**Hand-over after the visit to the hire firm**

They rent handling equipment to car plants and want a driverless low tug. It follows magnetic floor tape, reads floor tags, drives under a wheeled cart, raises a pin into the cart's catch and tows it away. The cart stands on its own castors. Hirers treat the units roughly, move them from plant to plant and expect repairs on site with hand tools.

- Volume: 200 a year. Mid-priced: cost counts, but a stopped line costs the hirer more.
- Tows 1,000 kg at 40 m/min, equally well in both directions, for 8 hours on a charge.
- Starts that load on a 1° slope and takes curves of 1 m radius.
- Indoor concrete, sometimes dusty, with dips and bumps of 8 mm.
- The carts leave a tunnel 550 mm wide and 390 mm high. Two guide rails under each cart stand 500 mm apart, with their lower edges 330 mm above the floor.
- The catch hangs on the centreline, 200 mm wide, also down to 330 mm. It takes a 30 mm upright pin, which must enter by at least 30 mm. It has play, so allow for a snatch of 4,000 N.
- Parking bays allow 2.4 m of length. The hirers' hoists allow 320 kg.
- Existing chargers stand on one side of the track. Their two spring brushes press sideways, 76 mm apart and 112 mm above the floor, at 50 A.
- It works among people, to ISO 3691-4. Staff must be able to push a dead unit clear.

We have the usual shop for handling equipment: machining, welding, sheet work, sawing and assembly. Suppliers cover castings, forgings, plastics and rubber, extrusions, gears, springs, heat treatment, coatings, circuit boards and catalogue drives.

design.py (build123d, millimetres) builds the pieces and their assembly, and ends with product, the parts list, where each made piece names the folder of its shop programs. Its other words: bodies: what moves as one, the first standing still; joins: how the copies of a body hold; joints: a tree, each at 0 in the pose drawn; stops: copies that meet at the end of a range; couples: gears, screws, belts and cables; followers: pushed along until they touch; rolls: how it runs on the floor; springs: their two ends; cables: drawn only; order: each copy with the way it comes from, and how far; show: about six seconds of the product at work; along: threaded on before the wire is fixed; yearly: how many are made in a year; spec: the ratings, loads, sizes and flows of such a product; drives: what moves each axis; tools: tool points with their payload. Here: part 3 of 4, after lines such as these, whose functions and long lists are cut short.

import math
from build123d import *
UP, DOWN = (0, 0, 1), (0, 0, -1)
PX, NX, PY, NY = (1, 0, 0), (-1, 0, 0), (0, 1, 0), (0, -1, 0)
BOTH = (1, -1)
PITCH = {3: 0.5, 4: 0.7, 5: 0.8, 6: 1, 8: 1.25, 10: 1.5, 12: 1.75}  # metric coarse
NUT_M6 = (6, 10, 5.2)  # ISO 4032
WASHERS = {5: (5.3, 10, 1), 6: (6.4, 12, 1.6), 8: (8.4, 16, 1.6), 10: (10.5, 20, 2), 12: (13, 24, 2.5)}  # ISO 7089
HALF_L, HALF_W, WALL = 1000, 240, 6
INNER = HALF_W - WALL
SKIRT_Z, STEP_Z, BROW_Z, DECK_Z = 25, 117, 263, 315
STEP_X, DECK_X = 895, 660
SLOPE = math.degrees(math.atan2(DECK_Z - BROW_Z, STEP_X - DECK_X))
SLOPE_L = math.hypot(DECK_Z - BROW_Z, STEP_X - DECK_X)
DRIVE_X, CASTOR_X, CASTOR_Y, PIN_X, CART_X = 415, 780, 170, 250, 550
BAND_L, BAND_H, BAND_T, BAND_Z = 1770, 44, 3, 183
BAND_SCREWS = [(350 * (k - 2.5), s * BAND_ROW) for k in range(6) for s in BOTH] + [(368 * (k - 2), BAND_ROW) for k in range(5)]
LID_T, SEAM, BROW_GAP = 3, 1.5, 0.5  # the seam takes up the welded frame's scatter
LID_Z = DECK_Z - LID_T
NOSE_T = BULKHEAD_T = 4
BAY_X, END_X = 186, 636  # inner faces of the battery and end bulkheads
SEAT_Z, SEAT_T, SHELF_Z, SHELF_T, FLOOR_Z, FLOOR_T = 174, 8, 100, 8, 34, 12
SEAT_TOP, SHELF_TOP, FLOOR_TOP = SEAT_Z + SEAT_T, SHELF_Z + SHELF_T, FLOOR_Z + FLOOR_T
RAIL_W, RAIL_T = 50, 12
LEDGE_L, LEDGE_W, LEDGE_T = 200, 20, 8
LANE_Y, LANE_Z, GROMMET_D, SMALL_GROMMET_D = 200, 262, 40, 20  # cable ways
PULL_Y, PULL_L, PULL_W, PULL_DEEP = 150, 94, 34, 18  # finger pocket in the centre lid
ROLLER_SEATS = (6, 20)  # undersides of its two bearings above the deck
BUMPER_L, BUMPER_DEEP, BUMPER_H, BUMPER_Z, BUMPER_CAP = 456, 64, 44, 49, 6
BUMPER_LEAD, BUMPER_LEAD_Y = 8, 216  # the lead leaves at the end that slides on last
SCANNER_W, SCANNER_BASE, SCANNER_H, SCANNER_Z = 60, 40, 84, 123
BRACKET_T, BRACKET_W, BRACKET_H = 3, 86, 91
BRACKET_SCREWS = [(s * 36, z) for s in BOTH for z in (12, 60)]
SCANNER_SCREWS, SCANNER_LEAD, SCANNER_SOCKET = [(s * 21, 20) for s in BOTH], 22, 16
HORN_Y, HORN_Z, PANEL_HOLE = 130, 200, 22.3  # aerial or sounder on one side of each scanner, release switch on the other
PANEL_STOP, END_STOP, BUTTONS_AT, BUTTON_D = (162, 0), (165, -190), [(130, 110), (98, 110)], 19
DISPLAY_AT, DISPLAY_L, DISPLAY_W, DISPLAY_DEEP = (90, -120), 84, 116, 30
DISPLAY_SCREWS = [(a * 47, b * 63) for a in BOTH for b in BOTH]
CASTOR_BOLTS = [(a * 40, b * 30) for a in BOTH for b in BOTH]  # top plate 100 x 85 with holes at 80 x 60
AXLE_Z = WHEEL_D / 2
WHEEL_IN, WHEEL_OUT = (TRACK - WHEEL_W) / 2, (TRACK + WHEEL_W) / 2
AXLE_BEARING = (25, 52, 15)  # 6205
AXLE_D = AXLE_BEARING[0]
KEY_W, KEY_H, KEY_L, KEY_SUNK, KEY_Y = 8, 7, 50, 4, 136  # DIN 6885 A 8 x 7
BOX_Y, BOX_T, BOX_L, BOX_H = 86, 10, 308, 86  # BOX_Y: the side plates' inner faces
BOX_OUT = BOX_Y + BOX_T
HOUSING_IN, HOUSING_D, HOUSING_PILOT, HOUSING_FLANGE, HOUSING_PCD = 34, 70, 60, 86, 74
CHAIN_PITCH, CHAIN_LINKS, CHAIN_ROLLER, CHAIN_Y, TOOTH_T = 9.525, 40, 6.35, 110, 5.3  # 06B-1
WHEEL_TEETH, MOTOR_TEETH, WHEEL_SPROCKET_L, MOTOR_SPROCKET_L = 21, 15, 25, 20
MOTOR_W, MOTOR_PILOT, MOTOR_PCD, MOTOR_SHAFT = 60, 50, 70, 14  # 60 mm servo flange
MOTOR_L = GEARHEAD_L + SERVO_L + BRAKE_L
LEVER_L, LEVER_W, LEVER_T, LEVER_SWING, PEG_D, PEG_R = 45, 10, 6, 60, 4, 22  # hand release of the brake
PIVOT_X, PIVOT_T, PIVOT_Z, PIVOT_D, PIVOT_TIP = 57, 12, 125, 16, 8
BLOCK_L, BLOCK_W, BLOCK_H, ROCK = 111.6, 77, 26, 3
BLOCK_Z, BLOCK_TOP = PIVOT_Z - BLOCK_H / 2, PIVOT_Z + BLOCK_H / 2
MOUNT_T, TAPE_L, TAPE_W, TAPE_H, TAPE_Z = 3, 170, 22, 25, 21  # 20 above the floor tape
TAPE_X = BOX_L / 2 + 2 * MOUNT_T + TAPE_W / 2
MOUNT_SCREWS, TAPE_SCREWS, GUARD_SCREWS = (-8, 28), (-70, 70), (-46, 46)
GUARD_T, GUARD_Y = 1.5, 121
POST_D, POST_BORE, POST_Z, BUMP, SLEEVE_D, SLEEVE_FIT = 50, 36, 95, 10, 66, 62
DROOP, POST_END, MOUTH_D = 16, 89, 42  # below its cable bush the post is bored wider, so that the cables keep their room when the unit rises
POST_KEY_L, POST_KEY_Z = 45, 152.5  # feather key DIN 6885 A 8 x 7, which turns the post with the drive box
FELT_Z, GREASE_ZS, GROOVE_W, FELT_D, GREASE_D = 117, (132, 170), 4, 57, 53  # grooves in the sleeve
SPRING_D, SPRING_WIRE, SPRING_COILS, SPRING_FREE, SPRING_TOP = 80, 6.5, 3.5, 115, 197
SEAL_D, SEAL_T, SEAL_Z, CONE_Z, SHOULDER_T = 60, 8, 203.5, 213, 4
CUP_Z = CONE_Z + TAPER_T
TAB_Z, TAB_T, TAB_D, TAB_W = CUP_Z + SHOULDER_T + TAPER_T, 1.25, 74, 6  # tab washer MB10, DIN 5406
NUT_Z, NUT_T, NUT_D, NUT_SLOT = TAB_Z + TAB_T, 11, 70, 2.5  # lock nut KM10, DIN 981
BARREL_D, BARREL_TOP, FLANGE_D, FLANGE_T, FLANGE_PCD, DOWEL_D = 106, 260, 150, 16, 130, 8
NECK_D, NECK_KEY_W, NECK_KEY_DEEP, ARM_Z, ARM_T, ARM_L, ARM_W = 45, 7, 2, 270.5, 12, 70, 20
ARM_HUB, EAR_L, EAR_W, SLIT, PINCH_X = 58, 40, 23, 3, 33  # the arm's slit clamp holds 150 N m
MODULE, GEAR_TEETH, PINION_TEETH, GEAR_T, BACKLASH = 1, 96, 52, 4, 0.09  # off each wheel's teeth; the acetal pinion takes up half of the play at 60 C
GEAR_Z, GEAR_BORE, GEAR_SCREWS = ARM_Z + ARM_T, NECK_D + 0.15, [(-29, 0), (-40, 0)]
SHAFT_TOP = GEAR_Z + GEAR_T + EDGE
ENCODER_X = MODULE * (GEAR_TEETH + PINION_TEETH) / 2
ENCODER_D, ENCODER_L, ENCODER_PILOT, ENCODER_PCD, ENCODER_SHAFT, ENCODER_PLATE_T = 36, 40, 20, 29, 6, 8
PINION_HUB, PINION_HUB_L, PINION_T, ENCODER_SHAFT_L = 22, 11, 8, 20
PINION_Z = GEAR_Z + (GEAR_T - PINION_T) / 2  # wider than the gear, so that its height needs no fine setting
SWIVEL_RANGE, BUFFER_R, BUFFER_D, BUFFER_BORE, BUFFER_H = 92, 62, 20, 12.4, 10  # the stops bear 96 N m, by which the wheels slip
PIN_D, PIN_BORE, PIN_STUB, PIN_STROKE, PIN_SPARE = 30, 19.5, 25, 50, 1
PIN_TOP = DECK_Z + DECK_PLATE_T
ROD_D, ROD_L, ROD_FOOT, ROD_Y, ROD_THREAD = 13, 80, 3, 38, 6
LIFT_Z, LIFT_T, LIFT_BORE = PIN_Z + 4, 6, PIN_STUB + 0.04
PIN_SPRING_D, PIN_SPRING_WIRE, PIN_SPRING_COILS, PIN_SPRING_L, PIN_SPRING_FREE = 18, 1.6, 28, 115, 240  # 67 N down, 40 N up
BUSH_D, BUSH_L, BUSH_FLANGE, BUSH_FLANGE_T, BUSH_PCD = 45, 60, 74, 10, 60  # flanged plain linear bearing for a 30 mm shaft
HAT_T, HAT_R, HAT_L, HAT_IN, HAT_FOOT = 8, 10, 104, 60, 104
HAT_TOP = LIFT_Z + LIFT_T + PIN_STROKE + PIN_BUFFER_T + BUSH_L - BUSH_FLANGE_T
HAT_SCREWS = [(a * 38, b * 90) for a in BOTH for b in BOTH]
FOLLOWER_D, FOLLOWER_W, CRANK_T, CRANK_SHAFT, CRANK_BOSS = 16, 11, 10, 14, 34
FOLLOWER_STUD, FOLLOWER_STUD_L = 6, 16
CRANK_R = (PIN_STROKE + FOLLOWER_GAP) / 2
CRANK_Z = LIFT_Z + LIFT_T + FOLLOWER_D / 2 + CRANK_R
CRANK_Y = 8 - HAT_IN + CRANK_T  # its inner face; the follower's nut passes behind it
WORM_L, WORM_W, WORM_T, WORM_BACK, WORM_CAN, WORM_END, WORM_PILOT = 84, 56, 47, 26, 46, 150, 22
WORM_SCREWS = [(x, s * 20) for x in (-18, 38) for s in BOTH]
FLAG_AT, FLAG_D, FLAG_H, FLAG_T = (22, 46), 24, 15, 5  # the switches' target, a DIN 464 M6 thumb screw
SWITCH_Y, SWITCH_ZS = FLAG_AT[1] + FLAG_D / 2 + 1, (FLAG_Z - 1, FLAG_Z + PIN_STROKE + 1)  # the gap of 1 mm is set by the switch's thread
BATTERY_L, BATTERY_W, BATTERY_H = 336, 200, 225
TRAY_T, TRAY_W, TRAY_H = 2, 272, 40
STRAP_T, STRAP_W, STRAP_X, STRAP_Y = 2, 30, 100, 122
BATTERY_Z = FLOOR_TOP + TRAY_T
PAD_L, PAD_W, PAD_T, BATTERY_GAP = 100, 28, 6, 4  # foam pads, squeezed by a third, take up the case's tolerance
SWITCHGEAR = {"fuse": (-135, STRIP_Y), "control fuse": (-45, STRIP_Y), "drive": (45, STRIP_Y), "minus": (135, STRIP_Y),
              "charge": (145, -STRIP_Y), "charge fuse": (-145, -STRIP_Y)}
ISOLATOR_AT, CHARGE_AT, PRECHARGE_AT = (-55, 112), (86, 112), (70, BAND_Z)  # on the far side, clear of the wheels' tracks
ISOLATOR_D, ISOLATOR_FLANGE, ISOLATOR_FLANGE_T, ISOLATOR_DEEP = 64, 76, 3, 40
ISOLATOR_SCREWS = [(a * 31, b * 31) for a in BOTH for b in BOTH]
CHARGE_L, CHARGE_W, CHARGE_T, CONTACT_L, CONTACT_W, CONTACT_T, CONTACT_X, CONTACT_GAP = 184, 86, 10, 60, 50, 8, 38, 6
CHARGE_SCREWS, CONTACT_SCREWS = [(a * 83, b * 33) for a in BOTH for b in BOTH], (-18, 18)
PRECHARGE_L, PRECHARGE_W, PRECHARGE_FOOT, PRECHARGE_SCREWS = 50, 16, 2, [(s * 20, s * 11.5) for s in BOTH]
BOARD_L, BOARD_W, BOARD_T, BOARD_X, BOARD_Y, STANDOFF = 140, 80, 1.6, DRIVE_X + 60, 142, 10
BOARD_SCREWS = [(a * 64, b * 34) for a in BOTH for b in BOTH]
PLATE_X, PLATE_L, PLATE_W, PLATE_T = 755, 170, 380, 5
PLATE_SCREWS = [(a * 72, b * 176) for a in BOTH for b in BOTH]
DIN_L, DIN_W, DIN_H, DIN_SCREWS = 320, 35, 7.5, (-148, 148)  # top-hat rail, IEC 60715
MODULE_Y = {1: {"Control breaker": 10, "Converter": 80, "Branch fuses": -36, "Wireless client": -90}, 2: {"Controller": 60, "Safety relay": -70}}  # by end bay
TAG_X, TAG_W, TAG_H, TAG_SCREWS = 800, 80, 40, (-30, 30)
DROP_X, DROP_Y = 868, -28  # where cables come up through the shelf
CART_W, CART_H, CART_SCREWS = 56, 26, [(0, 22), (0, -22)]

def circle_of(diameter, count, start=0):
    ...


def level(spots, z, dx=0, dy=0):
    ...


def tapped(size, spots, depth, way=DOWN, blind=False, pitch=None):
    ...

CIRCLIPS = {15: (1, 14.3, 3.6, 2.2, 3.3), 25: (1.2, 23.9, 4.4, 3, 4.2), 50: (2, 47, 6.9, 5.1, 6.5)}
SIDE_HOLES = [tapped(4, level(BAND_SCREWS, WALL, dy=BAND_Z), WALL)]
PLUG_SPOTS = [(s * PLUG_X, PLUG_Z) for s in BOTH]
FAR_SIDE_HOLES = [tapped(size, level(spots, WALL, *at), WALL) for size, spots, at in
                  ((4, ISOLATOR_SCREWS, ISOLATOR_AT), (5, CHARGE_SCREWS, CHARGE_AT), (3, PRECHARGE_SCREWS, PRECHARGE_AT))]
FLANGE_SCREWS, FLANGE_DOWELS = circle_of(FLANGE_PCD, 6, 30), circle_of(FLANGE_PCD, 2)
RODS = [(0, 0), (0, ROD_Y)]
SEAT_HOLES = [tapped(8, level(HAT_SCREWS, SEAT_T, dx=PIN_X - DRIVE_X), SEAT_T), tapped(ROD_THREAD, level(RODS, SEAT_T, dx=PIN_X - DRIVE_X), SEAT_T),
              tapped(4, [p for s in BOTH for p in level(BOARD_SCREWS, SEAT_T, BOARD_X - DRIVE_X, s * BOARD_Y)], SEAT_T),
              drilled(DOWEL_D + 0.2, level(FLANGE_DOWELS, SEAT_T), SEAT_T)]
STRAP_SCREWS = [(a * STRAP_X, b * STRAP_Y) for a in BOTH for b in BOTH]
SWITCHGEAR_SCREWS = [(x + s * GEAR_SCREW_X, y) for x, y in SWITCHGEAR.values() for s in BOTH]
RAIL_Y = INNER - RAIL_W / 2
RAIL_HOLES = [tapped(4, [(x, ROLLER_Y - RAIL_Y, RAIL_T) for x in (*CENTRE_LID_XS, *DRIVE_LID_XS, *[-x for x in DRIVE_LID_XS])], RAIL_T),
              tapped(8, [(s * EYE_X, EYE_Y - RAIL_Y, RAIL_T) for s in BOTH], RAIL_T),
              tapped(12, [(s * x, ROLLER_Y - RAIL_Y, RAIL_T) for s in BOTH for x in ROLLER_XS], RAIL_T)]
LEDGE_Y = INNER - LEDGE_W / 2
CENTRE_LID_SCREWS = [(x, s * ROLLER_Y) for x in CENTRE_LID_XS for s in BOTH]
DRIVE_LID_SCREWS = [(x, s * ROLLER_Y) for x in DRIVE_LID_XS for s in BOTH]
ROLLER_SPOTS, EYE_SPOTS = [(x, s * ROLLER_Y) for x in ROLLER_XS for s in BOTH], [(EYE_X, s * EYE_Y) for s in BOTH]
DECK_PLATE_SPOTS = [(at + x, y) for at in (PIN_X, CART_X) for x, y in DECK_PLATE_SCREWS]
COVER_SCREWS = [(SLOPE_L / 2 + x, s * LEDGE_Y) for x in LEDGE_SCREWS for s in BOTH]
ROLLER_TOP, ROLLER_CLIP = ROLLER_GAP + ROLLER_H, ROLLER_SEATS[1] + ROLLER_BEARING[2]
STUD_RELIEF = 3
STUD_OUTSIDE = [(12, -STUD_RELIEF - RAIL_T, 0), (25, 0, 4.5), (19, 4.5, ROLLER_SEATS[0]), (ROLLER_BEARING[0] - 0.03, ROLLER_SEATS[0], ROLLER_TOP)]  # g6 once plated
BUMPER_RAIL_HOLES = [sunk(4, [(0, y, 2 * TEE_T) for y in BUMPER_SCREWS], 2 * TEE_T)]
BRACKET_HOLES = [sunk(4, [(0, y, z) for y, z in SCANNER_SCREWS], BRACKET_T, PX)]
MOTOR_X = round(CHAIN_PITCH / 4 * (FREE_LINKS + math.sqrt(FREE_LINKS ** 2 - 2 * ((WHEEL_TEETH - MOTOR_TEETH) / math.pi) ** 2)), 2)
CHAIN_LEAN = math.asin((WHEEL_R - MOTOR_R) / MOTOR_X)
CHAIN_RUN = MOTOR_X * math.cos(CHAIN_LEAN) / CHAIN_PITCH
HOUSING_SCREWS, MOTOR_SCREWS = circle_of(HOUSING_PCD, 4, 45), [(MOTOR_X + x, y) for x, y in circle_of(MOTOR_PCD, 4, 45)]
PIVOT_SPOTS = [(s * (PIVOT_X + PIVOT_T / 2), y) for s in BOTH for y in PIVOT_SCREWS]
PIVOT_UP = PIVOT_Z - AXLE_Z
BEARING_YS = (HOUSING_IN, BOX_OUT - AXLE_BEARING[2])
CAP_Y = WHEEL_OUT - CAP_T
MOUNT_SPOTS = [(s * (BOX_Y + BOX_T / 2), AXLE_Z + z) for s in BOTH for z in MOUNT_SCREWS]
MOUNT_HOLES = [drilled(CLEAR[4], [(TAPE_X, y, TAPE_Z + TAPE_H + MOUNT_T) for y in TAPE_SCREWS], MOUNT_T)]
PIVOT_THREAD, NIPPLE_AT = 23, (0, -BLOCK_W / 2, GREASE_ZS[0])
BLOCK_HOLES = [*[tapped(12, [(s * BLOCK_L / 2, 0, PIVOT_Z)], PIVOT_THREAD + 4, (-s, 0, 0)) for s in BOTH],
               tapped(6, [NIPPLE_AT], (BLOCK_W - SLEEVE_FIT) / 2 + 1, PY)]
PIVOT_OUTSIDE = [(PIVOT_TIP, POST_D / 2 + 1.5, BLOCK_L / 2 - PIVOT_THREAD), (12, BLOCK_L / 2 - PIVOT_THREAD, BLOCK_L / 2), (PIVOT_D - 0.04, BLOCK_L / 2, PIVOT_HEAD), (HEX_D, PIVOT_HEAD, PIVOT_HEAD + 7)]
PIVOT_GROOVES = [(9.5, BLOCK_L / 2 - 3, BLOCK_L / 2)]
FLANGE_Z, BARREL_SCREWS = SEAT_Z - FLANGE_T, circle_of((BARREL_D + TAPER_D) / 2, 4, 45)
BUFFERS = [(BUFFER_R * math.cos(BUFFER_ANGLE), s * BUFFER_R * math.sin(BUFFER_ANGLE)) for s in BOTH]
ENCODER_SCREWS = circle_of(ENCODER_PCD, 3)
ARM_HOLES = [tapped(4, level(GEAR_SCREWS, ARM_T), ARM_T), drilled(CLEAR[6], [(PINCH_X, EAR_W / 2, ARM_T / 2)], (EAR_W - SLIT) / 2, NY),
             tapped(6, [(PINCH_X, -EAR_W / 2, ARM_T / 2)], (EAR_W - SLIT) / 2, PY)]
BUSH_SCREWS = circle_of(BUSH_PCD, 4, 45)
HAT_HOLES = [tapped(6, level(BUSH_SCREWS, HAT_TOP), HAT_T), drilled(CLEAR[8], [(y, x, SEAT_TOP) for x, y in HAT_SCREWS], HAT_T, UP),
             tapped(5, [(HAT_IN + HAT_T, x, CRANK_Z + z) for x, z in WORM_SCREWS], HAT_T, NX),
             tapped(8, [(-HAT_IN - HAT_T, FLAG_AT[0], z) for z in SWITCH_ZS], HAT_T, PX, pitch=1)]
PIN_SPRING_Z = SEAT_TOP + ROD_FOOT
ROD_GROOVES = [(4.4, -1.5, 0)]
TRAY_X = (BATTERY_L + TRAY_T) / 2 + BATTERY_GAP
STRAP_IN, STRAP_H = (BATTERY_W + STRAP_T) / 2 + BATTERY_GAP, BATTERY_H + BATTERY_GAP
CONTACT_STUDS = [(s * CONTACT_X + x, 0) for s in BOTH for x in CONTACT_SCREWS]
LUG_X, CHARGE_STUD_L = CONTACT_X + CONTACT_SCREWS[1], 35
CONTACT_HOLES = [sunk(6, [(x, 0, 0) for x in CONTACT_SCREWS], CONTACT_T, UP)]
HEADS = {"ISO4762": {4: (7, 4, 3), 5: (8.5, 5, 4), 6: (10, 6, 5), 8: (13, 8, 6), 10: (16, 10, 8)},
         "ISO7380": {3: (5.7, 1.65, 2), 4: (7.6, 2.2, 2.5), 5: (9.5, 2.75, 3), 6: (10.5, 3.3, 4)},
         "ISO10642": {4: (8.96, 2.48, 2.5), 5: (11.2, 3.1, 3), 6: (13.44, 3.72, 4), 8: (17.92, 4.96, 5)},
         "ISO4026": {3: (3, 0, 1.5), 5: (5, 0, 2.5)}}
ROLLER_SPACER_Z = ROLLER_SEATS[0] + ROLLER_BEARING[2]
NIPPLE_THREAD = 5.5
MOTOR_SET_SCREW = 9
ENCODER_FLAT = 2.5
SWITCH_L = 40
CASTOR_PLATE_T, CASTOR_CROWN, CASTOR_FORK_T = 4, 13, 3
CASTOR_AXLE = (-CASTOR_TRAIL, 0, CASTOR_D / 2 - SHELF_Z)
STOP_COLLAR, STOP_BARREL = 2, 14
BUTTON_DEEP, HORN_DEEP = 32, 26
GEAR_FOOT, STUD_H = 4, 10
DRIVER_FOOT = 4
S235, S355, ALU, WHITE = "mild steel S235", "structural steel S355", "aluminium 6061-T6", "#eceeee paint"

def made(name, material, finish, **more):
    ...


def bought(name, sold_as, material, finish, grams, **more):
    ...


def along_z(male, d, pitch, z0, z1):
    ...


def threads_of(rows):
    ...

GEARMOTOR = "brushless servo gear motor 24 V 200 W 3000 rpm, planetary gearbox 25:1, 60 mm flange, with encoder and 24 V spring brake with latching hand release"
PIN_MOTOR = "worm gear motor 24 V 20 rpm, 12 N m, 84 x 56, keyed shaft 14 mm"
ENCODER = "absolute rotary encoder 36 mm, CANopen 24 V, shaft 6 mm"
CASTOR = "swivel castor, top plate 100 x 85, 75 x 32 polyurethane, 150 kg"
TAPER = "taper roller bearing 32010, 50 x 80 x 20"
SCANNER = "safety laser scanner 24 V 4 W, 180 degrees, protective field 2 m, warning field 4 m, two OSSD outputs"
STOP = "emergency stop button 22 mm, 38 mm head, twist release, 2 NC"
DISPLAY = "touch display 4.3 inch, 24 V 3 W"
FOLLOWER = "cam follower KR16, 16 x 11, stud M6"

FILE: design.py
# Screws, studs, pivot pins and guide rods that have no lock nut go in with medium-strength threadlocker, which isn't listed as a join
SCREWS = {"Cap screw": ("ISO4762", [(4, 10), (5, 10), (5, 16), (5, 55), (6, 12), (6, 25), (8, 8), (8, 12), (10, 25)]),
          "Hexagon screw": ("ISO4017", [(5, 20), (8, 20)]),
          "Button screw": ("ISO7380", [(3, 6), (3, 12), (4, 6), (4, 8), (4, 10), (5, 10), (5, 12), (6, 20)]),
          "Countersunk screw": ("ISO10642", [(4, 10), (4, 12), (4, 16), (6, 20), (8, 20)]),
          "Set screw": ("ISO4026", [(3, 8), (5, 8)])}

PIECES = {
    **made("Side plate", S235, WHITE, threads=threads_of(SIDE_HOLES)),
    **made("Far side plate", S235, WHITE, threads=threads_of(SIDE_HOLES + FAR_SIDE_HOLES)),
    **made("Nose", S235, WHITE),
    **made("Battery bulkhead", S235, WHITE),
    **made("End bulkhead", S235, WHITE),
    **made("Drive seat", S235, WHITE, threads=threads_of(SEAT_HOLES)),
    **made("Castor shelf", S235, WHITE),
    **made("Battery floor", S235, WHITE),
    **made("Deck rail", S235, WHITE, threads=threads_of(RAIL_HOLES)),
    **made("Slope ledge", S235, WHITE),
    **made("Centre lid", S235, WHITE),
    **made("Drive lid", S235, WHITE),
    **made("End cover", S235, WHITE),
    **made("Panel cover", S235, WHITE),
    **made("Side band", "aluminium 5052-H32", "anodised aluminium"),
    **made("Deck plate", S235, "blackened steel"),
    **made("Pin wiper", "felt", "grey felt"),
    **made("Guide roller", "steel C45", "chrome"),
    **made("Roller stud", "steel C45", "zinc steel", threads=along_z(True, 12, PITCH[12], STUD_OUTSIDE[0][1], -STUD_RELIEF)),
    **made("Bumper rail", "aluminium 6063-T6", "aluminium"),
    **made("Scanner bracket", S235, "light grey paint"),
    **made("Box side", S235, "blackened steel"),
    **made("Pivot plate", S235, "blackened steel"),
    **made("Axle housing", ALU, "aluminium"),
    **made("Axle", "steel C45", "blackened steel"),
    **made("Bearing spacer", "free-cutting steel 11SMnPb30", "blackened steel"),
    **made("Sprocket spacer", "free-cutting steel 11SMnPb30", "blackened steel"),
    **made("Wheel hub", ALU, "#5c6066 anodised aluminium"),
    **made("Wheel tread", "TPU", "black rubber"),
    **made("Wheel cap", "steel C45", "zinc steel"),
    **made("Sensor mount", "aluminium 5052-H32", "black anodised aluminium"),
    **made("Chain guard", "steel DC01", "black paint"),
    **made("Rocker block", "steel C45", "blackened steel", threads=threads_of(BLOCK_HOLES)),
    **made("Suspension sleeve", "phosphor bronze", "bronze"),
    **made("Pivot pin", "alloy steel 42CrMo4", "blackened steel", threads=along_z(True, 12, PITCH[12], PIVOT_OUTSIDE[1][1], PIVOT_GROOVES[0][1])),
    **made("Suspension spring", "spring steel", "blackened steel"),
    **made("Swivel shaft", "steel C45", "blackened steel"),
    **made("Spring seat", "steel C45", "blackened steel"),
    **made("Swivel housing", ALU, "aluminium"),
    **made("Encoder plate", S235, "zinc steel"),
    **made("Stop arm", S355, "zinc steel", threads=threads_of(ARM_HOLES)),
    **made("Swivel gear", S235, "zinc steel"),
    **made("Encoder pinion", "acetal (POM)", "white plastic"),
    **made("Pin frame", S235, "zinc steel", threads=threads_of(HAT_HOLES)),
    **made("Tow pin", "hardened shaft steel", "steel"),
    **made("Pin spring", "spring steel", "blackened steel"),
    **made("Guide rod", "steel C45", "blackened steel", threads=along_z(True, ROD_THREAD, PITCH[ROD_THREAD], -SEAT_T, ROD_GROOVES[0][1])),
    **made("Lift plate", S235, "blackened steel"),
    **made("Crank", S355, "blackened steel"),
    **made("Battery tray", "galvanised steel DX51D", "zinc steel"),
    **made("Battery strap", "galvanised steel DX51D", "zinc steel"),
    **made("Charge block", "acetal (POM)", "black plastic"),
    **made("Charge plate", "copper", "copper"),
    **made("Mounting plate", "aluminium 5052-H32", "aluminium"),
    **made("Node board", "FR4", "green"),
    **bought("Gearmotor", GEARMOTOR, "aluminium", "black paint", 2780, threads=threads_of([tapped(5, level(circle_of(MOTOR_PCD, 4, 45), 0), 12)])),
    **bought("Gearmotor shaft", GEARMOTOR, "steel", "steel", 72),
    **bought("Brake lever", GEARMOTOR, "steel", "zinc steel", 40),
    **bought("Wheel sprocket", "sprocket 06B-1, 21 teeth, bore 25, keyway 8", "steel C45", "blackened steel", 280),
    **bought("Motor sprocket", "sprocket 06B-1, 15 teeth, bore 14, keyway 5", "steel C45", "blackened steel", 140, threads=threads_of([tapped(5, [(17, 0, MOTOR_SET_SCREW)], 7.5, NX)])),
    **bought("Chain", "roller chain 06B-1, simplex, 40 pitches", "steel", "blackened steel", 156),
    **bought("Axle key", "parallel key DIN6885 A 8 x 7 x 50, steel C45", "steel C45", "steel", 21),
    **bought("Post key", "parallel key DIN6885 A 8 x 7 x 45, steel C45", "steel C45", "steel", 19),
    **bought("Post wiper", "felt strip 4 x 4, oiled, cut 168 long", "felt", "grey felt", 1),
    **bought("Grease nipple", "grease nipple M6, DIN 71412 B, 45 degrees", "steel", "zinc steel", 6.1, threads=along_z(True, 6, 1, -NIPPLE_THREAD, 0)),
    **{f"Axle bearing {ring} ring": {"bought": "BEARING 6205"} for ring in ("inner", "outer")},
    **{f"Roller bearing {ring} ring": {"bought": "BEARING 6002"} for ring in ("inner", "outer")},
    **bought("Roller spacer", "spacer ring 15.2 x 19 x 5, steel", "steel", "zinc steel", 4),
    **bought("Swivel bearing cup", TAPER, "bearing steel 100Cr6", "ground steel", 125),
    **bought("Swivel bearing cone", TAPER, "bearing steel 100Cr6", "ground steel", 245),
    **bought("Swivel seal", "rotary shaft seal 60 x 80 x 8, type A, nbr", "rubber", "black rubber", 39),
    **bought("Bearing lock nut", "slotted lock nut KM10 DIN 981, M50 x 1.5", "steel", "steel", 140, threads=along_z(False, POST_D, 1.5, 0, NUT_T)),
    **bought("Tab washer", "tab washer MB10 DIN 5406, 50 x 74 x 1.25", "steel", "steel", 15),
    **bought("Pivot bush", "flanged composite bush 16 x 18 x 12, flange 24", "mild steel strip with sintered bronze and PTFE lining", "tin-plated steel", 6.3),
    **bought("Buffer sleeve", "hollow polyurethane rubber spring 20 x 12.4 x 10, 90 Shore A", "rubber", "orange rubber", 2.3),
    **bought("Bore liner", "ribbed rubber cable bush for a 36 mm bore, 33 inside", "rubber", "black rubber", 3.5),
    **bought("Encoder", ENCODER, "aluminium", "aluminium", 110, threads=threads_of([tapped(3, level(ENCODER_SCREWS, 0), 6)])),
    **bought("Encoder shaft", ENCODER, "stainless steel", "steel", 6.5),
    **bought("Tape sensor", "magnetic guide sensor 24 V 1 W, 16 points, CAN", "aluminium", "black anodised aluminium", 180, threads=threads_of([tapped(4, [(0, y, 0) for y in TAPE_SCREWS], 10)])),
    **bought("Pin bush", "round-flange plain bush 30 x 45 x 60, flange 74, bronze with graphite plugs", "bronze", "bronze", 620),
    **bought("Pin buffer", "rubber washer 29 x 42 x 5, nbr, 70 Shore A", "rubber", "black rubber", 4),
    **bought("Pin motor", PIN_MOTOR, "zinc alloy", "zinc alloy", 1630),
    **bought("Pin motor shaft", PIN_MOTOR, "steel", "steel", 66),
    **bought("Follower stud", FOLLOWER, "bearing steel", "ground steel", 10, threads=along_z(True, FOLLOWER_STUD, 1, -FOLLOWER_STUD_L, -FOLLOWER_STUD_L / 2)),
    **bought("Follower ring", FOLLOWER, "bearing steel", "ground steel", 10),
    **bought("Pin switch", "inductive proximity sensor M8 x 1, 24 V PNP, range 3 mm", "brass", "nickel", 14, threads=along_z(True, 8, 1, 0, SWITCH_L)),
    "Switch nut": {"bought": "ISO4035 M8x1"},
    **bought("Switch target", "knurled thumb screw DIN 464 M6 x 6, steel", "steel", "zinc steel", 27, threads=along_z(True, 6, PITCH[6], -LIFT_T, 0)),
    **bought("Cart sensor", "photoelectric sensor with background suppression, 24 V PNP, 30 mm nose, range 20 to 300 mm", "PBT", "black plastic", 110, threads=threads_of([tapped(4, level(CART_SCREWS, 0), 10)])),
    **bought("Castor plate", CASTOR, "zinc steel", "zinc steel", 325),
    **bought("Castor fork", CASTOR, "zinc steel", "dark grey paint", 265),
    **bought("Castor wheel", CASTOR, "polyurethane", "black rubber", 190),
    **bought("Bumper", "safety edge 44 x 64, contact strip in the tip, two channels, 24 V", "rubber EPDM", "#3c3e42 rubber", 560),
    **bought("Bumper cap", "end cap for safety edge 44 x 64", "rubber EPDM", "black rubber", 16),
    **bought("Scanner", SCANNER, "aluminium", "#33479a paint", 170, threads=threads_of([tapped(4, [(0, y, z) for y, z in SCANNER_SCREWS], 10, PX)])),
    **bought("Scanner hood", SCANNER, "PC", "#142220 plastic", 60),
    **bought("Stop button", STOP, "PA6", "#701824 plastic", 14, threads=along_z(True, 22, 1.5, -STOP_BARREL, 0)),
    **bought("Low stop head", STOP, "PA6", "#a01c2a plastic", 10),
    **bought("Tall stop head", STOP, "PA6", "#a01c2a plastic", 14),
    **bought("Stop button contacts", STOP, "PA6", "grey plastic", 28),
    **bought("Panel nut", "panel nut M22 x 1.5", "PA6", "grey plastic", 3, threads=along_z(False, 22, 1.5, 0, 6)),
    **bought("Push button", "panel push button 19 mm, lit 24 V, 1 NO", "stainless steel", "#6f86a8 plastic", 22, threads=along_z(True, BUTTON_D, 1, -16, 0)),
    **bought("Button nut", "lock nut M19 x 1", "brass", "nickel", 4, threads=along_z(False, BUTTON_D, 1, 0, 3)),
    **bought("Display", DISPLAY, "ABS", "light grey plastic", 240),
    **bought("Display screen", DISPLAY, "glass", "#9aa8a4 plastic", 15),
    **bought("Aerial", "puck aerial 5.8 GHz, M22", "ASA", "white plastic", 45, threads=along_z(True, 22, 1.5, -HORN_DEEP, 0)),
    **bought("Sounder", "panel sounder 22 mm, 24 V 0.5 W", "ABS", "black plastic", 20, threads=along_z(True, 22, 1.5, -HORN_DEEP, 0)),
    **bought("Release switch", "panel selector switch 22 mm, two positions, maintained, 2 NO", "PA6", "black plastic", 30, threads=along_z(True, 22, 1.5, -HORN_DEEP, 0)),
    **bought("Lid pull", "snap-in pocket pull 94 x 34, for a 3 mm panel", "ABS", "#eceeee plastic", 16),
    **bought("Tag reader", "RFID floor tag reader 24 V 2 W, CAN", "PBT", "black plastic", 300),
    # The eyes lift the vehicle by upright slings from a spreader
    **bought("Lifting eye", "eye bolt DIN580 M8, 140 kg, steel C15E, zinc-plated", "forged steel C15E", "zinc steel", 47, threads=along_z(True, 8, 1.25, -13, 0)),
    **bought("Hole plug", "ribbed rubber plug for an 8 mm hole", "rubber", "black rubber", 0.5),
    **bought("Cable bush", "rubber cable bush for an 8 mm hole and a 5 mm cable", "rubber", "black rubber", 0.5),
    **bought("Bulkhead grommet", "rubber grommet for a 40 mm hole, 40 x 32, 4 mm panel", "rubber", "black rubber", 7, flexible=True),
    **bought("Shelf grommet", "rubber grommet for a 20 mm hole, 20 x 15, 8 mm panel", "rubber", "black rubber", 3, flexible=True),
    **bought("Battery", "LiFePO4 battery 25.6 V 100 Ah in a steel case, with BMS protection and thermistor, 100 A", "steel", "dark blue paint", 26000),
    **bought("Battery pad", "self-adhesive foam strip 28 x 6, EPDM, cut 100 long", "foam", "black rubber", 2.5),
    **bought("Fuse holder", "fuse holder with 80 A 58 V fuse", "PA6", "black plastic", 110),
    **bought("Control fuse holder", "fuse holder with 30 A 58 V fuse", "PA6", "black plastic", 110),
    **bought("Charge fuse holder", "fuse holder with 63 A 58 V fuse", "PA6", "black plastic", 110),
    **bought("Charge stud", "countersunk screw M6 x 35, brass", "brass", "brass", 9, threads=along_z(True, 6, 1, -CHARGE_STUD_L, -HEADS["ISO10642"][6][1])),
    **bought("Isolator", "battery isolator switch 48 V 150 A, flush mount, IP66, padlockable", "PA6", "#a01c2a plastic", 280),
    **bought("Precharge resistor", "wirewound resistor 22 ohm 50 W in an aluminium housing", "aluminium", "anodised aluminium", 35),
    **bought("Contactor", "DC contactor 100 A, coil 24 V 3 W, with mirror contact", "PA6", "black plastic", 350),
    **bought("Minus bar", "busbar terminal 150 A, two studs", "PA6", "black plastic", 120),
    **bought("Servo driver", "dual servo motor driver 24 V, 2 x 12 A, 2 x 30 A peak, two brake outputs with their own supply, two-channel safe torque off, CAN", "aluminium", "black anodised aluminium", 620),
    **bought("Top hat rail", "DIN rail 35 x 7.5, 320 long", "zinc steel", "zinc steel", 110),
    **bought("Controller", "AGV controller 24 V 10 W, CAN and Ethernet, with DIN rail clip", "PC-ABS", "dark grey plastic", 520),
    **bought("Safety relay", "configurable safety relay 24 V 3 W, eight two-channel inputs, eight safe outputs 2 A, with DIN rail clip", "PA6", "yellow plastic", 480),
    **bought("Control breaker", "DC circuit breaker 16 A, two poles, with DIN rail clip", "PA6", "light grey plastic", 230),
    **bought("Converter", "DC converter 18-36 V to 24 V 10 A, short-circuit proof, with DIN rail clip", "aluminium", "aluminium", 620),
    **bought("Branch fuses", "fuse block 32 V with five blade fuses, 2, 3, 5, 7.5 and 7.5 A, with DIN rail clip", "PA6", "grey plastic", 140),
    **bought("Wireless client", "wireless Ethernet client 5.8 GHz, 24 V 6 W, with DIN rail clip", "aluminium", "#2a6c70 paint", 420),
    **bought("Standoff", "hexagon standoff M4 x 10, male-female, stud 8", "brass", "brass", 3.6, threads=along_z(True, 4, 0.7, -8, 0) + along_z(False, 4, 0.7, STANDOFF, 2)),
    **{name: entry for shaft, (t, groove, *_) in CIRCLIPS.items() for name, entry in
       bought(f"Circlip {shaft}", f"shaft circlip DIN 471 {shaft} x {t:g}, groove {groove:g} x {t + 0.1:g}", "spring steel", "blackened spring steel", round(shaft ** 2 * t / 450, 1)).items()},
    "Dowel": {"bought": "ISO2338 8x20"},
    "Nut M6": {"bought": "ISO4032 M6"},
    "Nylon insert nut": {"bought": "ISO10511 M4"},
    **{f"Washer M{d}": {"bought": f"ISO7089 M{d}"} for d in WASHERS},
    **{f"{kind} M{d}x{length}": {"bought": f"{standard} M{d}x{length}"} for kind, (standard, sizes) in SCREWS.items() for d, length in sizes},
}
PIECES["Button screw M4x8"]["finish"] = "blackened steel"

# ================================================================ where each copy goes, and in what order
PLACES = {name: [] for name in PIECES}
BODIES = {"frame": []}
JOINS, JOINTS, STOPS, COUPLES, FOLLOWERS, SPRINGS, DRIVES, WHEELS = [], [], [], [], [], [], [], []


def aim(spot, way=UP, x_way=None):
    return Location(Plane(origin=spot, x_dir=x_way, z_dir=way))

class Bench:
    """A place where pieces are put together, one step after the other."""

    def __init__(self, place=Location(), body="frame", steps=None):
        self.place, self.body, self.steps = place, body, [] if steps is None else steps

    def at(self, place=Location(), body=None):
        return Bench(self.place * place, body or self.body, self.steps)

    def aside(self, place=Location(), body=None):
        return Bench(self.place * place, body or self.body)

    def point(self, spot=(0, 0, 0)):
        return [round(v, 3) for v in (self.place * Pos(spot)).position]

    def way(self, way):
        return [round(b - a, 3) for a, b in zip((self.place).position, (self.place * Pos(way)).position)]

    def copy(self, name, spot=Location(), body=None):
        PLACES[name].append(self.place * spot)
        BODIES.setdefault(body or self.body, []).append(copy := f"{name}-{len(PLACES[name])}")
        return copy

    def step(self, copies, way=UP, travel=60):
        """way: where the copies come from, how they are formed in place, or a list of moves from their place outward."""
        if isinstance(way, str):
            self.steps.append({"put": copies, "in_place": way})
        elif isinstance(way, list):
            self.steps.append({"put": copies, "path": [self.way(move) for move in way]})
        else:
            self.steps.append({"put": copies, "from": self.way(way), "travel": travel})
        return copies

    def put(self, name, spot=Location(), way=UP, travel=60, body=None):
        return self.step([self.copy(name, spot, body)], way, travel)[0]

    def screws(self, name, spots, way=UP, travel=30, path=None):
        return self.step([self.copy(name, aim(spot, way)) for spot in spots], path or way, travel)

    def on_washers(self, name, size, spots, path=None):
        self.screws(f"Washer M{size}", spots, path=path)
        return self.screws(name, [(x, y, z + WASHERS[size][2]) for x, y, z in spots], path=path)

    def take(self, name, other, way=UP, travel=150):
        self.steps.append({"group": name, "steps": other.steps})
        self.step(["@" + name], way, travel)

    def joint(self, name, kind, on, spot=(0, 0, 0), axis=UP, **more):
        JOINTS.append({"name": name, "type": kind, "on": on, "moves": name, "at": self.point(spot), "axis": self.way(axis), **more})


def join(kind, copy, *others):
    JOINS.extend([copy, other, kind] for other in others)


def stop(joint, value, *between):
    STOPS.append({"joint": joint, "at": value, "between": list(between)})


def ball_bearing(bench, name, z, way, inner_body, outer_body, housing):
    inner, outer = bench.copy(f"{name} inner ring", Pos(0, 0, z), inner_body), bench.copy(f"{name} outer ring", Pos(0, 0, z), outer_body)
    bench.step([inner, outer], way, 30)
    join("press", outer, housing)
    return inner


ENDS = {1: Rot(0, 0, 0), 2: Rot(0, 0, 180)}  # the right end, and the left one with the operator's panel
ACROSS = aim((0, 0, 0), PX, PY)
NEAR_WALL, FAR_WALL = [aim((0, s * INNER, 0), NY, PX) for s in (-1, 1)]  # the sides' inner faces
SLOPE_TOP = Pos(DECK_X, 0, DECK_Z) * Rot(0, SLOPE, 0)


def weld_frame(line):
    """MIG-welded in a jig with stitch fillets of 4 mm from inside, then powder-coated."""
    near = line.put("Side plate", NEAR_WALL)
    cross, walls = [], {}
    for n, end in ENDS.items():
        walls[n] = [line.put(name, end * Pos(x, 0, 0) * ACROSS, PY, 480) for name, x in (("Battery bulkhead", BAY_X), ("End bulkhead", END_X))]
        seat = line.put("Drive seat", end * Pos(DRIVE_X, 0, SEAT_Z), PY, 480)
        shelf = line.put("Castor shelf", end * Pos(CASTOR_X, 0, SHELF_Z), PY, 480)
        nose = line.at(end).put("Nose", Pos(STEP_X, 0, 0), PX, 150)
        join("weld", seat, *walls[n])
        join("weld", shelf, walls[n][1], nose)
        cross += [*walls[n], seat, shelf, nose]
    floor = line.put("Battery floor", Pos(0, 0, FLOOR_Z), DOWN)
    join("weld", floor, walls[1][0], walls[2][0])
    far = line.put("Far side plate", FAR_WALL * Pos(0, 0, -WALL), PY)
    for plate, end in ((far, ENDS[1]), (near, ENDS[2])):
        join("weld", plate, floor, *cross)
        rail = line.put("Deck rail", end * Pos(0, RAIL_Y, LID_Z - RAIL_T))
        join("weld", rail, plate, *walls[1], *walls[2])
    for n, end in ENDS.items():
        for s in BOTH:
            ledge = line.put("Slope ledge", end * SLOPE_TOP * Pos(SLOPE_L / 2, s * LEDGE_Y, -LID_T - LEDGE_T))
            join("weld", ledge, far if (s > 0) == (n == 1) else near)


KEYED = Rot(0, 0, 90)  # the keyways of shaft and sleeve lie across the pivot pins


def build_swivel(bench, n):
    """Housing, bearings, shaft, spring and rocker block."""
    swivel, carrier = f"swivel {n}", f"suspension {n}"
    housing = bench.put("Swivel housing")
    seats = [(Pos(0, 0, CUP_Z) * Rot(180, 0, 0), DOWN), (Pos(0, 0, CUP_Z + SHOULDER_T), UP)]
    rings = [bench.step([bench.copy("Swivel bearing cup", spot), bench.copy("Swivel bearing cone", spot, swivel)], way, 90) for spot, way in seats]
    join("press", housing, rings[0][0], rings[1][0], bench.put("Swivel seal", Pos(0, 0, SEAL_Z), DOWN))
    join("press", housing, *bench.screws("Dowel", level(FLANGE_DOWELS, SEAT_Z - 13)))
    seat = bench.put("Spring seat", way=DOWN, body=swivel)
    keyed = bench.at(KEYED, swivel)
    shaft = keyed.put("Swivel shaft", way=DOWN, travel=130)
    keyed.put("Tab washer", Pos(0, 0, TAB_Z))
    keyed.put("Bearing lock nut", Pos(0, 0, NUT_Z))
    keyed.put("Post key", aim((POST_D / 2 - KEY_SUNK, 0, POST_KEY_Z), PX, UP), [(KEY_H, 0, 0), (0, 0, -100)])
    spring = bench.put("Suspension spring", Pos(0, 0, BLOCK_TOP), DOWN, 110, carrier)
    rocker = bench.aside(body=carrier)
    block, sleeve = rocker.put("Rocker block"), rocker.put("Suspension sleeve", KEYED)
    join("press", block, sleeve)
    rocker.put("Post wiper", Pos(0, 0, FELT_Z - GROOVE_W / 2), "wound")
    rocker.put("Grease nipple", aim(NIPPLE_AT, NY, PX), NY, 20)
    bench.take(f"rocker block {n}", rocker, DOWN, 100)
    clip = bench.put("Circlip 50", Pos(0, 0, BLOCK_Z - DROOP - CIRCLIPS[POST_D][0]) * KEYED, DOWN, 15, swivel)
    join("snap", clip, shaft)
    join("press", shaft, *bench.at(body=swivel).screws("Bore liner", [(0, 0, POST_Z)], DOWN))
    bench.joint(swivel, "hinge", "frame", (0, 0, CUP_Z), range=[-SWIVEL_RANGE, SWIVEL_RANGE])
    bench.joint(carrier, "slide", swivel, (0, 0, BLOCK_TOP), range=[-DROOP, BUMP])  # it droops into a dip in the floor and rises over a bump
    stop(carrier, -DROOP, sleeve, clip)
    stop(carrier, BUMP, sleeve, shaft)
    SPRINGS.append({"copy": spring, "from": [carrier, bench.point((0, 0, BLOCK_TOP))], "to": [swivel, bench.point((0, 0, SPRING_TOP))]})
    return block


AXLE = aim((0, 0, AXLE_Z), PY, NX)
WHEEL_TURN = Rot(0, 0, 90 - math.degrees(CHAIN_LEAN))  # the sprockets' gaps take the chain's rollers
MOTOR_TURN = Pos(MOTOR_X, 0, 0) * WHEEL_TURN * Rot(0, 0, -(math.ceil(CHAIN_RUN) - CHAIN_RUN) * 360 / MOTOR_TEETH)


def build_drive_unit(bench, n):
    """Two halves, each with a wheel and its motor, joined by the pivot plates and hung on the swivel."""
    box, halves, housings, motors = f"rocker {n}", {2 * n - 1: ENDS[1], 2 * n: ENDS[2]}, [], {}
    bench = bench.at(body=box)
    for k, turn in halves.items():
        half, wheel = bench.aside(turn * AXLE), f"wheel {k}"
        housings.append(half.put("Axle housing"))
        rings = [ball_bearing(half, "Axle bearing", BEARING_YS[0], DOWN, wheel, box, housings[-1])]
        half.put("Bearing spacer", Pos(0, 0, HOUSING_IN + AXLE_BEARING[2]), body=wheel)
        rings.append(ball_bearing(half, "Axle bearing", BEARING_YS[1], UP, wheel, box, housings[-1]))
        join("press", half.put("Axle", WHEEL_TURN, DOWN, 150, wheel), *rings)
        half.put("Box side", Pos(0, 0, BOX_Y), travel=100)
        half.screws("Button screw M6x20", level(HOUSING_SCREWS, BOX_OUT))
        bench.at(turn).take(f"box half {k}", half, PY, 230)
    for k, turn in halves.items():
        pivot = bench.aside(turn * Pos(PIVOT_X, 0, AXLE_Z) * ACROSS)
        join("press", pivot.put("Pivot plate"), pivot.put("Pivot bush", aim((0, PIVOT_UP, 0), DOWN), DOWN, 20))
        bench.take(f"pivot plate {k}", pivot)
    for turn in halves.values():
        bench.at(turn * AXLE).screws("Button screw M6x20", level(PIVOT_SPOTS, BOX_OUT))
    for k, turn in halves.items():  # each motor comes up from below and slides into its side plate; it is changed the same way
        half, lever = bench.at(turn * AXLE), f"brake lever {k}"
        tail = half.at(Pos(MOTOR_X, 0, BOX_Y - MOTOR_L), lever)
        motors[k] = [half.copy("Gearmotor", Pos(MOTOR_X, 0, BOX_Y)), half.copy("Gearmotor shaft", MOTOR_TURN * Pos(0, 0, BOX_Y), f"motor {k}")]
        handle = tail.copy("Brake lever", Rot(0, 0, -LEVER_SWING / 2))
        half.step([*motors[k], handle], [(0, 0, -31), (0, -100, 0)])
        half.on_washers("Hexagon screw M5x20", 5, level(MOTOR_SCREWS, BOX_OUT))  # a spanner reaches them behind the chain
        tail.joint(lever, "hinge", box, range=[0, LEVER_SWING], holds_by=[handle, motors[k][0]])
        for angle in (0, LEVER_SWING):
            stop(lever, angle, handle, motors[k][0])
    swivel = bench.aside(body="frame")
    block = build_swivel(swivel, n)
    bench.take(f"swivel post {n}", swivel, travel=80)
    for turn in halves.values():
        bench.at(turn).put("Pivot pin", aim((0, 0, PIVOT_Z), PX, UP), PX, 70, f"suspension {n}")
    bench.joint(box, "hinge", f"suspension {n}", (0, 0, PIVOT_Z), PX, range=[-ROCK, ROCK], after={f"suspension {n}": BUMP})
    stop(box, ROCK, block, housings[0])
    stop(box, -ROCK, block, housings[1])
    for k, turn in halves.items():
        half, wheel, motor = bench.at(turn * AXLE), f"wheel {k}", f"motor {k}"
        axle, pinion = half.at(WHEEL_TURN, wheel), half.at(MOTOR_TURN, motor)
        axle.put("Sprocket spacer", Pos(0, 0, BOX_OUT), travel=80)
        axle.put("Axle key", aim((AXLE_D / 2 - KEY_SUNK, 0, KEY_Y), PX, UP), PX, 15)
        large = axle.put("Wheel sprocket", Pos(0, 0, CHAIN_Y), travel=70)
        small = pinion.put("Motor sprocket", Pos(0, 0, CHAIN_Y) * Rot(180, 0, 0), travel=30)
        pinion.screws("Set screw M5x8", [(17, 0, CHAIN_Y - MOTOR_SET_SCREW)], PX, 10)
        chain = half.put("Chain", Pos(0, 0, CHAIN_Y), "wound")  # closed by a connecting link, which is drawn like the others
        half.put("Chain guard", aim((0, 0, 0), PY, UP), PY, 100)
        half.screws("Button screw M4x8", [(x, BOX_H / 2 + GUARD_T, BOX_Y + BOX_T / 2) for x in GUARD_SCREWS], PY, 12)
        tyre = axle.aside()
        hub, tread = tyre.put("Wheel hub"), tyre.put("Wheel tread", way="poured")
        join("overmould", tread, hub)
        axle.take(f"drive wheel {k}", tyre, travel=60)
        axle.put("Wheel cap", Pos(0, 0, CAP_Y), travel=20)
        axle.screws("Countersunk screw M8x20", [(0, 0, WHEEL_OUT)])
        forward = half.way(UP)[1]  # every wheel's angle counts about +y
        half.joint(wheel, "hinge", box, (0, 0, BOX_Y), (0, 0, forward))
        pinion.joint(motor, "hinge", box, (0, 0, BOX_Y), (0, 0, forward))
        COUPLES.append({"follows": motor, "drive": wheel, "between": [small, large], "belt": chain})
        DRIVES.append({"joint": wheel, "by": motors[k], "rated": 18, "peak": 50, "speed": 514, "brake": True})  # 0.64 N m x 35 x 0.85
        WHEELS.append([wheel, tread])
    for k, turn in halves.items():
        mount = bench.aside(turn)
        mount.put("Sensor mount")
        mount.put("Tape sensor", Pos(TAPE_X, 0, TAPE_Z + TAPE_H), DOWN)
        mount.screws("Button screw M4x8", MOUNT_HOLES[0]["spots"])
        bench.at(turn).take(f"tape sensor {k}", mount, PX, 90)
        bench.at(turn).screws("Button screw M5x10", [(BOX_L / 2 + MOUNT_T, y, z) for y, z in MOUNT_SPOTS], PX, 12)


def fit_encoder(bench, n):
    swivel, encoder, top = f"swivel {n}", f"encoder {n}", BARREL_TOP + ENCODER_PLATE_T
    mesh = Pos(ENCODER_X, 0, 0) * Rot(0, 0, 180 / PINION_TEETH)
    plate = bench.aside()
    plate.put("Encoder plate", Pos(0, 0, BARREL_TOP))
    plate.step([plate.copy("Encoder", Pos(ENCODER_X, 0, BARREL_TOP)), plate.copy("Encoder shaft", mesh * Pos(0, 0, BARREL_TOP), encoder)], DOWN)
    plate.screws("Button screw M3x12", level(ENCODER_SCREWS, top, dx=ENCODER_X))
    posts = plate.screws("Cap screw M8x8", level(BUFFERS, top))
    pinion = plate.at(mesh, encoder).put("Encoder pinion", Pos(0, 0, PINION_Z))
    plate.at(mesh, encoder).screws("Set screw M3x8", [(ENCODER_FLAT + 8, 0, PINION_Z - PINION_HUB_L / 2)], PX, 40)
    bench.take(f"encoder plate {n}", plate)
    bench.screws("Countersunk screw M6x20", level(BARREL_SCREWS, top))
    neck = bench.at(body=swivel)
    arm = neck.put("Stop arm", Pos(0, 0, ARM_Z))
    neck.screws("Cap screw M6x25", [(PINCH_X, EAR_W / 2, ARM_Z + ARM_T / 2)], PY, 26)
    join("clamp", arm, f"Swivel shaft-{n}")
    buffers = bench.screws("Buffer sleeve", level(BUFFERS, top))
    for post, buffer in zip(posts, buffers):
        join("press", post, buffer)
    gear = neck.put("Swivel gear", Pos(0, 0, GEAR_Z))
    neck.screws("Button screw M4x10", level(GEAR_SCREWS, GEAR_Z + GEAR_T))
    join("press", f"Swivel shaft-{n}", *neck.screws("Bore liner", [(0, 0, SHAFT_TOP)]))
    bench.joint(encoder, "hinge", "frame", (ENCODER_X, 0, BARREL_TOP))
    COUPLES.append({"follows": encoder, "drive": swivel, "ratio": -GEAR_TEETH / PINION_TEETH, "between": [pinion, gear]})
    stop(swivel, -SWIVEL_RANGE, arm, buffers[0])
    stop(swivel, SWIVEL_RANGE, arm, buffers[1])


def fit_pin_unit(bench, n):
    pin, crank, roller = f"pin {n}", f"crank {n}", f"crank roller {n}"
    rods = bench.screws("Guide rod", level(RODS, SEAT_TOP))
    spring = bench.put("Pin spring", Pos(0, 0, PIN_SPRING_Z), travel=100)
    unit = bench.aside()
    unit.put("Pin frame", Rot(0, 0, -90))
    bush = unit.put("Pin bush", Pos(0, 0, HAT_TOP))
    unit.screws("Cap screw M6x12", level(BUSH_SCREWS, HAT_TOP + BUSH_FLANGE_T - 6.1))
    tow_pin = unit.put("Tow pin", travel=140, body=pin)
    buffer = unit.put("Pin buffer", Pos(0, 0, LIFT_Z + LIFT_T), DOWN, 30, pin)
    join("press", buffer, tow_pin)
    lift = unit.aside(Pos(0, 0, LIFT_Z), pin)
    plate = lift.put("Lift plate")
    lift.screws("Switch target", level([FLAG_AT], LIFT_T))
    unit.take(f"lift plate {n}", lift, DOWN, 40)
    join("snap", unit.put("Circlip 25", Pos(0, 0, LIFT_Z - CIRCLIPS[25][0]), DOWN, 15, pin), tow_pin)
    bench.take(f"pin unit {n}", unit)
    bench.on_washers("Hexagon screw M8x20", 8, level(HAT_SCREWS, SEAT_TOP + HAT_T))
    bench.screws("Pin switch", [(FLAG_AT[0], SWITCH_Y, z) for z in SWITCH_ZS], PY, 12)
    bench.step([bench.copy("Switch nut", aim((FLAG_AT[0], HAT_IN + HAT_T, z), PY, PX)) for z in SWITCH_ZS], PY, 40)
    drive = bench.at(aim((0, -HAT_IN - HAT_T, CRANK_Z), PY, PX))
    face = HAT_IN + HAT_T + CRANK_Y
    motor = drive.step([drive.copy("Pin motor"), drive.copy("Pin motor shaft", body=crank)], DOWN, 30)
    drive.screws("Cap screw M5x55", level(WORM_SCREWS, -WORM_T), DOWN, 60)
    arm = drive.aside(body=crank)
    arm.put("Crank", Pos(0, 0, face - CRANK_T))
    ring = arm.step([arm.copy("Follower stud", Pos(0, CRANK_R, face)), arm.copy("Follower ring", Pos(0, CRANK_R, face), roller)], UP, 20)[1]
    arm.screws("Nut M6", [(0, CRANK_R, face - CRANK_T)], DOWN)
    arm.screws("Set screw M5x8", [(CRANK_BOSS / 2, 0, face - CRANK_T / 2)], PX)
    drive.take(f"crank arm {n}", arm, [(0, 0, CRANK_T + 1), (80, 0, 0)])
    bench.put("Pin wiper", Pos(0, 0, HAT_TOP + BUSH_FLANGE_T), travel=20)
    drive.joint(crank, "hinge", "frame")
    drive.joint(roller, "hinge", crank, (0, CRANK_R, face + FOLLOWER_W / 2))
    bench.joint(pin, "slide", "frame", (0, 0, HAT_TOP), range=[-PIN_SPARE, PIN_STROKE])
    stop(pin, -PIN_SPARE, tow_pin, rods[0])
    stop(pin, PIN_STROKE, buffer, bush)
    FOLLOWERS.append({"joint": pin, "between": [plate, ring], "toward": 1})
    SPRINGS.append({"copy": spring, "from": ["frame", bench.point((0, 0, PIN_SPRING_Z))], "to": [pin, bench.point((0, 0, PIN_SPRING_Z + PIN_SPRING_L))]})
    DRIVES.append({"joint": crank, "by": motor, "rated": 12, "peak": 20, "speed": 120})


def fit_castors(line):
    for k, (x, y) in enumerate([(a * CASTOR_X, b * CASTOR_Y) for a in BOTH for b in BOTH], 1):
        bench, fork, wheel = line.at(Pos(x, y, SHELF_Z)), f"castor {k}", f"castor wheel {k}"
        unit = bench.step([bench.copy("Castor plate"), bench.copy("Castor fork", body=fork), bench.copy("Castor wheel", aim(CASTOR_AXLE, PY), wheel)], DOWN, 100)
        for s in BOTH:  # they go in from the side, above the wheel's axle
            bolts = [bench.copy("Cap screw M8x12", aim(spot, DOWN)) for spot in level(CASTOR_BOLTS, -CASTOR_PLATE_T) if s * spot[1] > 0]
            bench.step(bolts, [(0, 0, -16), (0, s * 12, 0), (0, 0, -80)])
        bench.joint(fork, "hinge", "frame", (0, 0, -CASTOR_CROWN))
        bench.joint(wheel, "hinge", fork, CASTOR_AXLE, PY)
        WHEELS.append([wheel, unit[2]])


def fit_nose(bench, n):
    """Bumper, scanner, release switch, tag reader, grommets, and the aerial or the sounder."""
    edge = bench.at(aim((HALF_L, 0, BUMPER_Z), PX, DOWN))
    edge.put("Bumper rail")
    edge.screws("Countersunk screw M4x12", BUMPER_RAIL_HOLES[0]["spots"])
    join("press", f"Nose-{n}", *edge.screws("Cable bush", [(0, BUMPER_LEAD_Y, -NOSE_T)], DOWN, 20))
    bumper = edge.put("Bumper", way=PY, travel=BUMPER_L + 10)
    join("glue", bumper, edge.put("Bumper cap", Pos(0, BUMPER_L / 2, 0), PY), edge.put("Bumper cap", Rot(0, 0, 180) * Pos(0, BUMPER_L / 2, 0), NY))
    face = bench.at(Pos(STEP_X, 0, SCANNER_Z))
    scanner = face.aside()
    scanner.put("Scanner bracket")
    scanner.step([scanner.copy(name, Pos(BRACKET_T, 0, 0)) for name in ("Scanner", "Scanner hood")], PX)
    scanner.screws("Countersunk screw M4x10", BRACKET_HOLES[0]["spots"], NX)
    face.take(f"scanner {n}", scanner, PX, 60)
    face.screws("Button screw M4x8", [(BRACKET_T, y, z) for y, z in BRACKET_SCREWS], PX)
    bench.screws("Aerial" if n == 1 else "Sounder", [(STEP_X, HORN_Y, HORN_Z)], PX)
    bench.put("Release switch", aim((STEP_X, -HORN_Y, HORN_Z), PX, UP), PX, 30)
    bench.screws("Panel nut", [(STEP_X - NOSE_T, s * HORN_Y, HORN_Z) for s in BOTH], NX)
    bench.put("Tag reader", Pos(TAG_X, 0, SHELF_Z), DOWN)
    bench.screws("Cap screw M5x16", [(TAG_X, y, SHELF_Z - 10) for y in TAG_SCREWS], DOWN, 50)
    join("snap", bench.put("Shelf grommet", Pos(DROP_X, DROP_Y, SHELF_TOP), travel=20), f"Castor shelf-{n}")
    for wall, x in (("Battery bulkhead", BAY_X), ("End bulkhead", END_X)):
        join("snap", f"{wall}-{n}", *bench.screws("Bulkhead grommet", [(x + BULKHEAD_T, s * LANE_Y, LANE_Z) for s in BOTH], PX, 12))


def pad(bench, carrier, places):
    for spot, way, along in places:
        join("glue", carrier, bench.put("Battery pad", aim(spot, way, along), way, 20))


def fit_electrics(line):
    for n, end in ENDS.items():
        plate = line.aside(end * Pos(PLATE_X, 0, SHELF_TOP))
        plate.put("Mounting plate")
        rail = plate.put("Top hat rail", Pos(0, 0, PLATE_T))
        plate.screws("Button screw M4x6", [(0, y, PLATE_T + 1) for y in DIN_SCREWS])
        for name, y in MODULE_Y[n].items():
            join("clamp", rail, plate.put(name, Pos(0, y, PLATE_T), PY if y > 0 else NY, 180))
        line.take(f"electrics {n}", plate, travel=220)
        line.at(plate.place).screws("Button screw M5x12", level(PLATE_SCREWS, PLATE_T))
        x = BOARD_X if n == 1 else -BOARD_X
        driver, board = line.at(Pos(x, BOARD_Y, SEAT_TOP)), line.at(Pos(x, -BOARD_Y, SEAT_TOP) * end)
        driver.put("Servo driver", travel=140)
        driver.screws("Cap screw M4x10", level(BOARD_SCREWS, DRIVER_FOOT))
        board.screws("Standoff", level(BOARD_SCREWS, 0))
        board.put("Node board", Pos(0, 0, STANDOFF), travel=130)
        board.screws("Button screw M4x6", level(BOARD_SCREWS, STANDOFF + BOARD_T))
    wall, way_in = line.at(FAR_WALL), [(0, 0, 62), (0, 280, 0)]  # down into the bay, and under the deck rail
    wall.put("Isolator", Pos(*ISOLATOR_AT), way_in)
    wall.screws("Button screw M4x8", level(ISOLATOR_SCREWS, ISOLATOR_FLANGE_T, *ISOLATOR_AT), path=way_in)
    wall.put("Precharge resistor", Pos(*PRECHARGE_AT), way_in)
    wall.screws("Button screw M3x6", level(PRECHARGE_SCREWS, PRECHARGE_FOOT, *PRECHARGE_AT), path=way_in)
    charge = wall.aside(Pos(*CHARGE_AT))
    charge.put("Charge block")
    for k, s in enumerate(BOTH, 1):
        contact = charge.aside(Pos(s * CONTACT_X, 0, -CONTACT_T))
        join("solder", contact.put("Charge plate"), *contact.screws("Charge stud", CONTACT_HOLES[0]["spots"], DOWN, 40))
        charge.take(f"charge plate {k}", contact, DOWN, 40)
    charge.on_washers("Nut M6", 6, level(CONTACT_STUDS, CHARGE_T))
    charge.screws("Nut M6", [(s * LUG_X, 0, CHARGE_T + WASHERS[6][2] + NUT_M6[2]) for s in BOTH])  # the cable's lug lies under it, undrawn
    wall.take("charge plates", charge, way_in)
    wall.on_washers("Cap screw M5x16", 5, level(CHARGE_SCREWS, CHARGE_T, *CHARGE_AT), way_in)
    for job, name in (("fuse", "Fuse holder"), ("control fuse", "Control fuse holder"), ("drive", "Contactor"), ("minus", "Minus bar"), ("charge", "Contactor"), ("charge fuse", "Charge fuse holder")):
        line.put(name, Pos(*SWITCHGEAR[job], FLOOR_TOP), travel=280)
    line.screws("Cap screw M5x10", level(SWITCHGEAR_SCREWS, FLOOR_TOP + GEAR_FOOT))
    tray = line.aside(Pos(0, 0, FLOOR_TOP))
    pad(tray, tray.put("Battery tray"), [((s * (TRAY_X - TRAY_T / 2), 0, TRAY_H - PAD_W / 2 - 2), (-s, 0, 0), PY) for s in BOTH])
    line.take("battery tray", tray, travel=280)
    line.put("Battery", Pos(0, 0, BATTERY_Z), travel=280)
    for k, end in ENDS.items():
        strap = line.aside(end * Pos(STRAP_X, 0, BATTERY_Z) * Rot(0, 0, 90))
        pad(strap, strap.put("Battery strap"), [((0, 0, STRAP_H), DOWN, PX), *[((s * (STRAP_IN - STRAP_T / 2), 0, BATTERY_H / 2), (-s, 0, 0), UP) for s in BOTH]])
        line.take(f"battery strap {k}", strap, travel=280)
    line.screws("Cap screw M6x12", level(STRAP_SCREWS, BATTERY_Z + STRAP_T))


def close_end(bench, n):
    """Drive lid, guide rollers, lifting eyes, sloping cover, and one side's band."""
    lid = bench.aside()
    lid.put("Drive lid", Pos(0, 0, LID_Z))
    lid.put("Cart sensor", Pos(CART_X, 0, LID_Z), DOWN)
    lid.screws("Countersunk screw M4x10", level(CART_SCREWS, DECK_Z, dx=CART_X))
    for x in (PIN_X, CART_X):
        lid.put("Deck plate", Pos(x, 0, DECK_Z))
    lid.screws("Countersunk screw M4x16", level(DECK_PLATE_SPOTS, PIN_TOP))
    lid.screws("Nylon insert nut", level(DECK_PLATE_SPOTS, LID_Z), DOWN)
    bench.take(f"drive lid {n}", lid, travel=60)
    bench.screws("Countersunk screw M4x10", level(DRIVE_LID_SCREWS, DECK_Z))
    bench.screws("Washer M12", level(ROLLER_SPOTS, LID_Z))
    for k, spot in enumerate(ROLLER_SPOTS, 4 * n - 3):
        place, name = bench.at(Pos(*spot, LID_Z + WASHERS[12][2])), f"guide roller {k}"
        unit, roller = place.aside(), place.aside(body=name)
        stud, shell = unit.put("Roller stud"), roller.put("Guide roller")
        ball_bearing(roller, "Roller bearing", ROLLER_SEATS[0], DOWN, "frame", name, shell)
        roller.put("Roller spacer", Pos(0, 0, ROLLER_SPACER_Z), body="frame")
        ball_bearing(roller, "Roller bearing", ROLLER_SEATS[1], UP, "frame", name, shell)
        unit.take(f"roller {k}", roller, travel=40)
        join("snap", unit.put("Circlip 15", Pos(0, 0, ROLLER_CLIP), travel=15), stud)
        place.take(f"roller on its stud {k}", unit, travel=30)
        place.joint(name, "hinge", "frame", (0, 0, ROLLER_SEATS[1]))
    slope = bench.at(SLOPE_TOP)
    cover, (x, y) = slope.aside(), END_STOP if n == 1 else PANEL_STOP
    cover.put("End cover" if n == 1 else "Panel cover", Pos(0, 0, -LID_T))
    cover.step([cover.copy(name, Pos(x, y)) for name in ("Stop button", "Low stop head" if n == 1 else "Tall stop head")])
    cover.screws("Panel nut", [(x, y, -LID_T)], DOWN)
    cover.put("Stop button contacts", Pos(x, y), DOWN)
    if n == 2:
        cover.step([cover.copy(name, Pos(*DISPLAY_AT)) for name in ("Display", "Display screen")])
        cover.screws("Button screw M3x6", level(DISPLAY_SCREWS, 3, *DISPLAY_AT))
        cover.screws("Push button", level(BUTTONS_AT, 0), travel=40)
        cover.screws("Button nut", level(BUTTONS_AT, -LID_T), DOWN, 40)
    slope.take(f"cover {n}", cover, travel=80)
    slope.screws("Countersunk screw M4x10", level(COVER_SCREWS, 0))
    bench.step([bench.copy("Lifting eye", Pos(spot)) for spot in level(EYE_SPOTS, LID_Z)])
    side = bench.at(aim((0, -HALF_W, 0), NY, PX))
    side.put("Side band", Pos(0, BAND_Z))
    side.screws("Button screw M4x8", level(BAND_SCREWS, BAND_T, dy=BAND_Z))
    join("press", "Side plate-1" if n == 1 else "Far side plate-1", *side.screws("Hole plug", level(PLUG_SPOTS, 0)))


def assemble():
    line = Bench()
    weld_frame(line)
    for n, end in ENDS.items():
        bay = line.at(end * Pos(DRIVE_X, 0, 0))
        unit = bay.aside()
        build_drive_unit(unit, n)
        bay.take(f"drive unit {n}", unit, DOWN, 290)
        bay.on_washers("Cap screw M10x25", 10, level(FLANGE_SCREWS, SEAT_TOP))
        fit_encoder(bay, n)
        fit_pin_unit(line.at(end * Pos(PIN_X, 0, 0)), n)
        fit_nose(line.at(end), n)
    fit_castors(line)
    fit_electrics(line)
    for n, end in ENDS.items():
        close_end(line.at(end), n)
    lid = line.aside()
    join("snap", lid.put("Centre lid", Pos(0, 0, LID_Z)), lid.put("Lid pull", Pos(0, PULL_Y, DECK_Z), travel=30))
    line.take("centre lid", lid, travel=60)
    line.screws("Countersunk screw M4x10", level(CENTRE_LID_SCREWS, DECK_Z))
    return line.steps


ORDER = assemble()

# ================================================================ harness: power along the far side, signals along the near side
# Lugs, plugs, ties and the clamps beside each plug aren't drawn: a cable ends on its stud or socket
CABLES, RED, BLACK = [], "red rubber", "black rubber"
GREY, GREEN, ORANGE, VIOLET, YELLOW = [f"{colour} plastic" for colour in ("grey", "green", "orange", "violet", "yellow")]
BEND = 3.4  # bend radius, in cable diameters
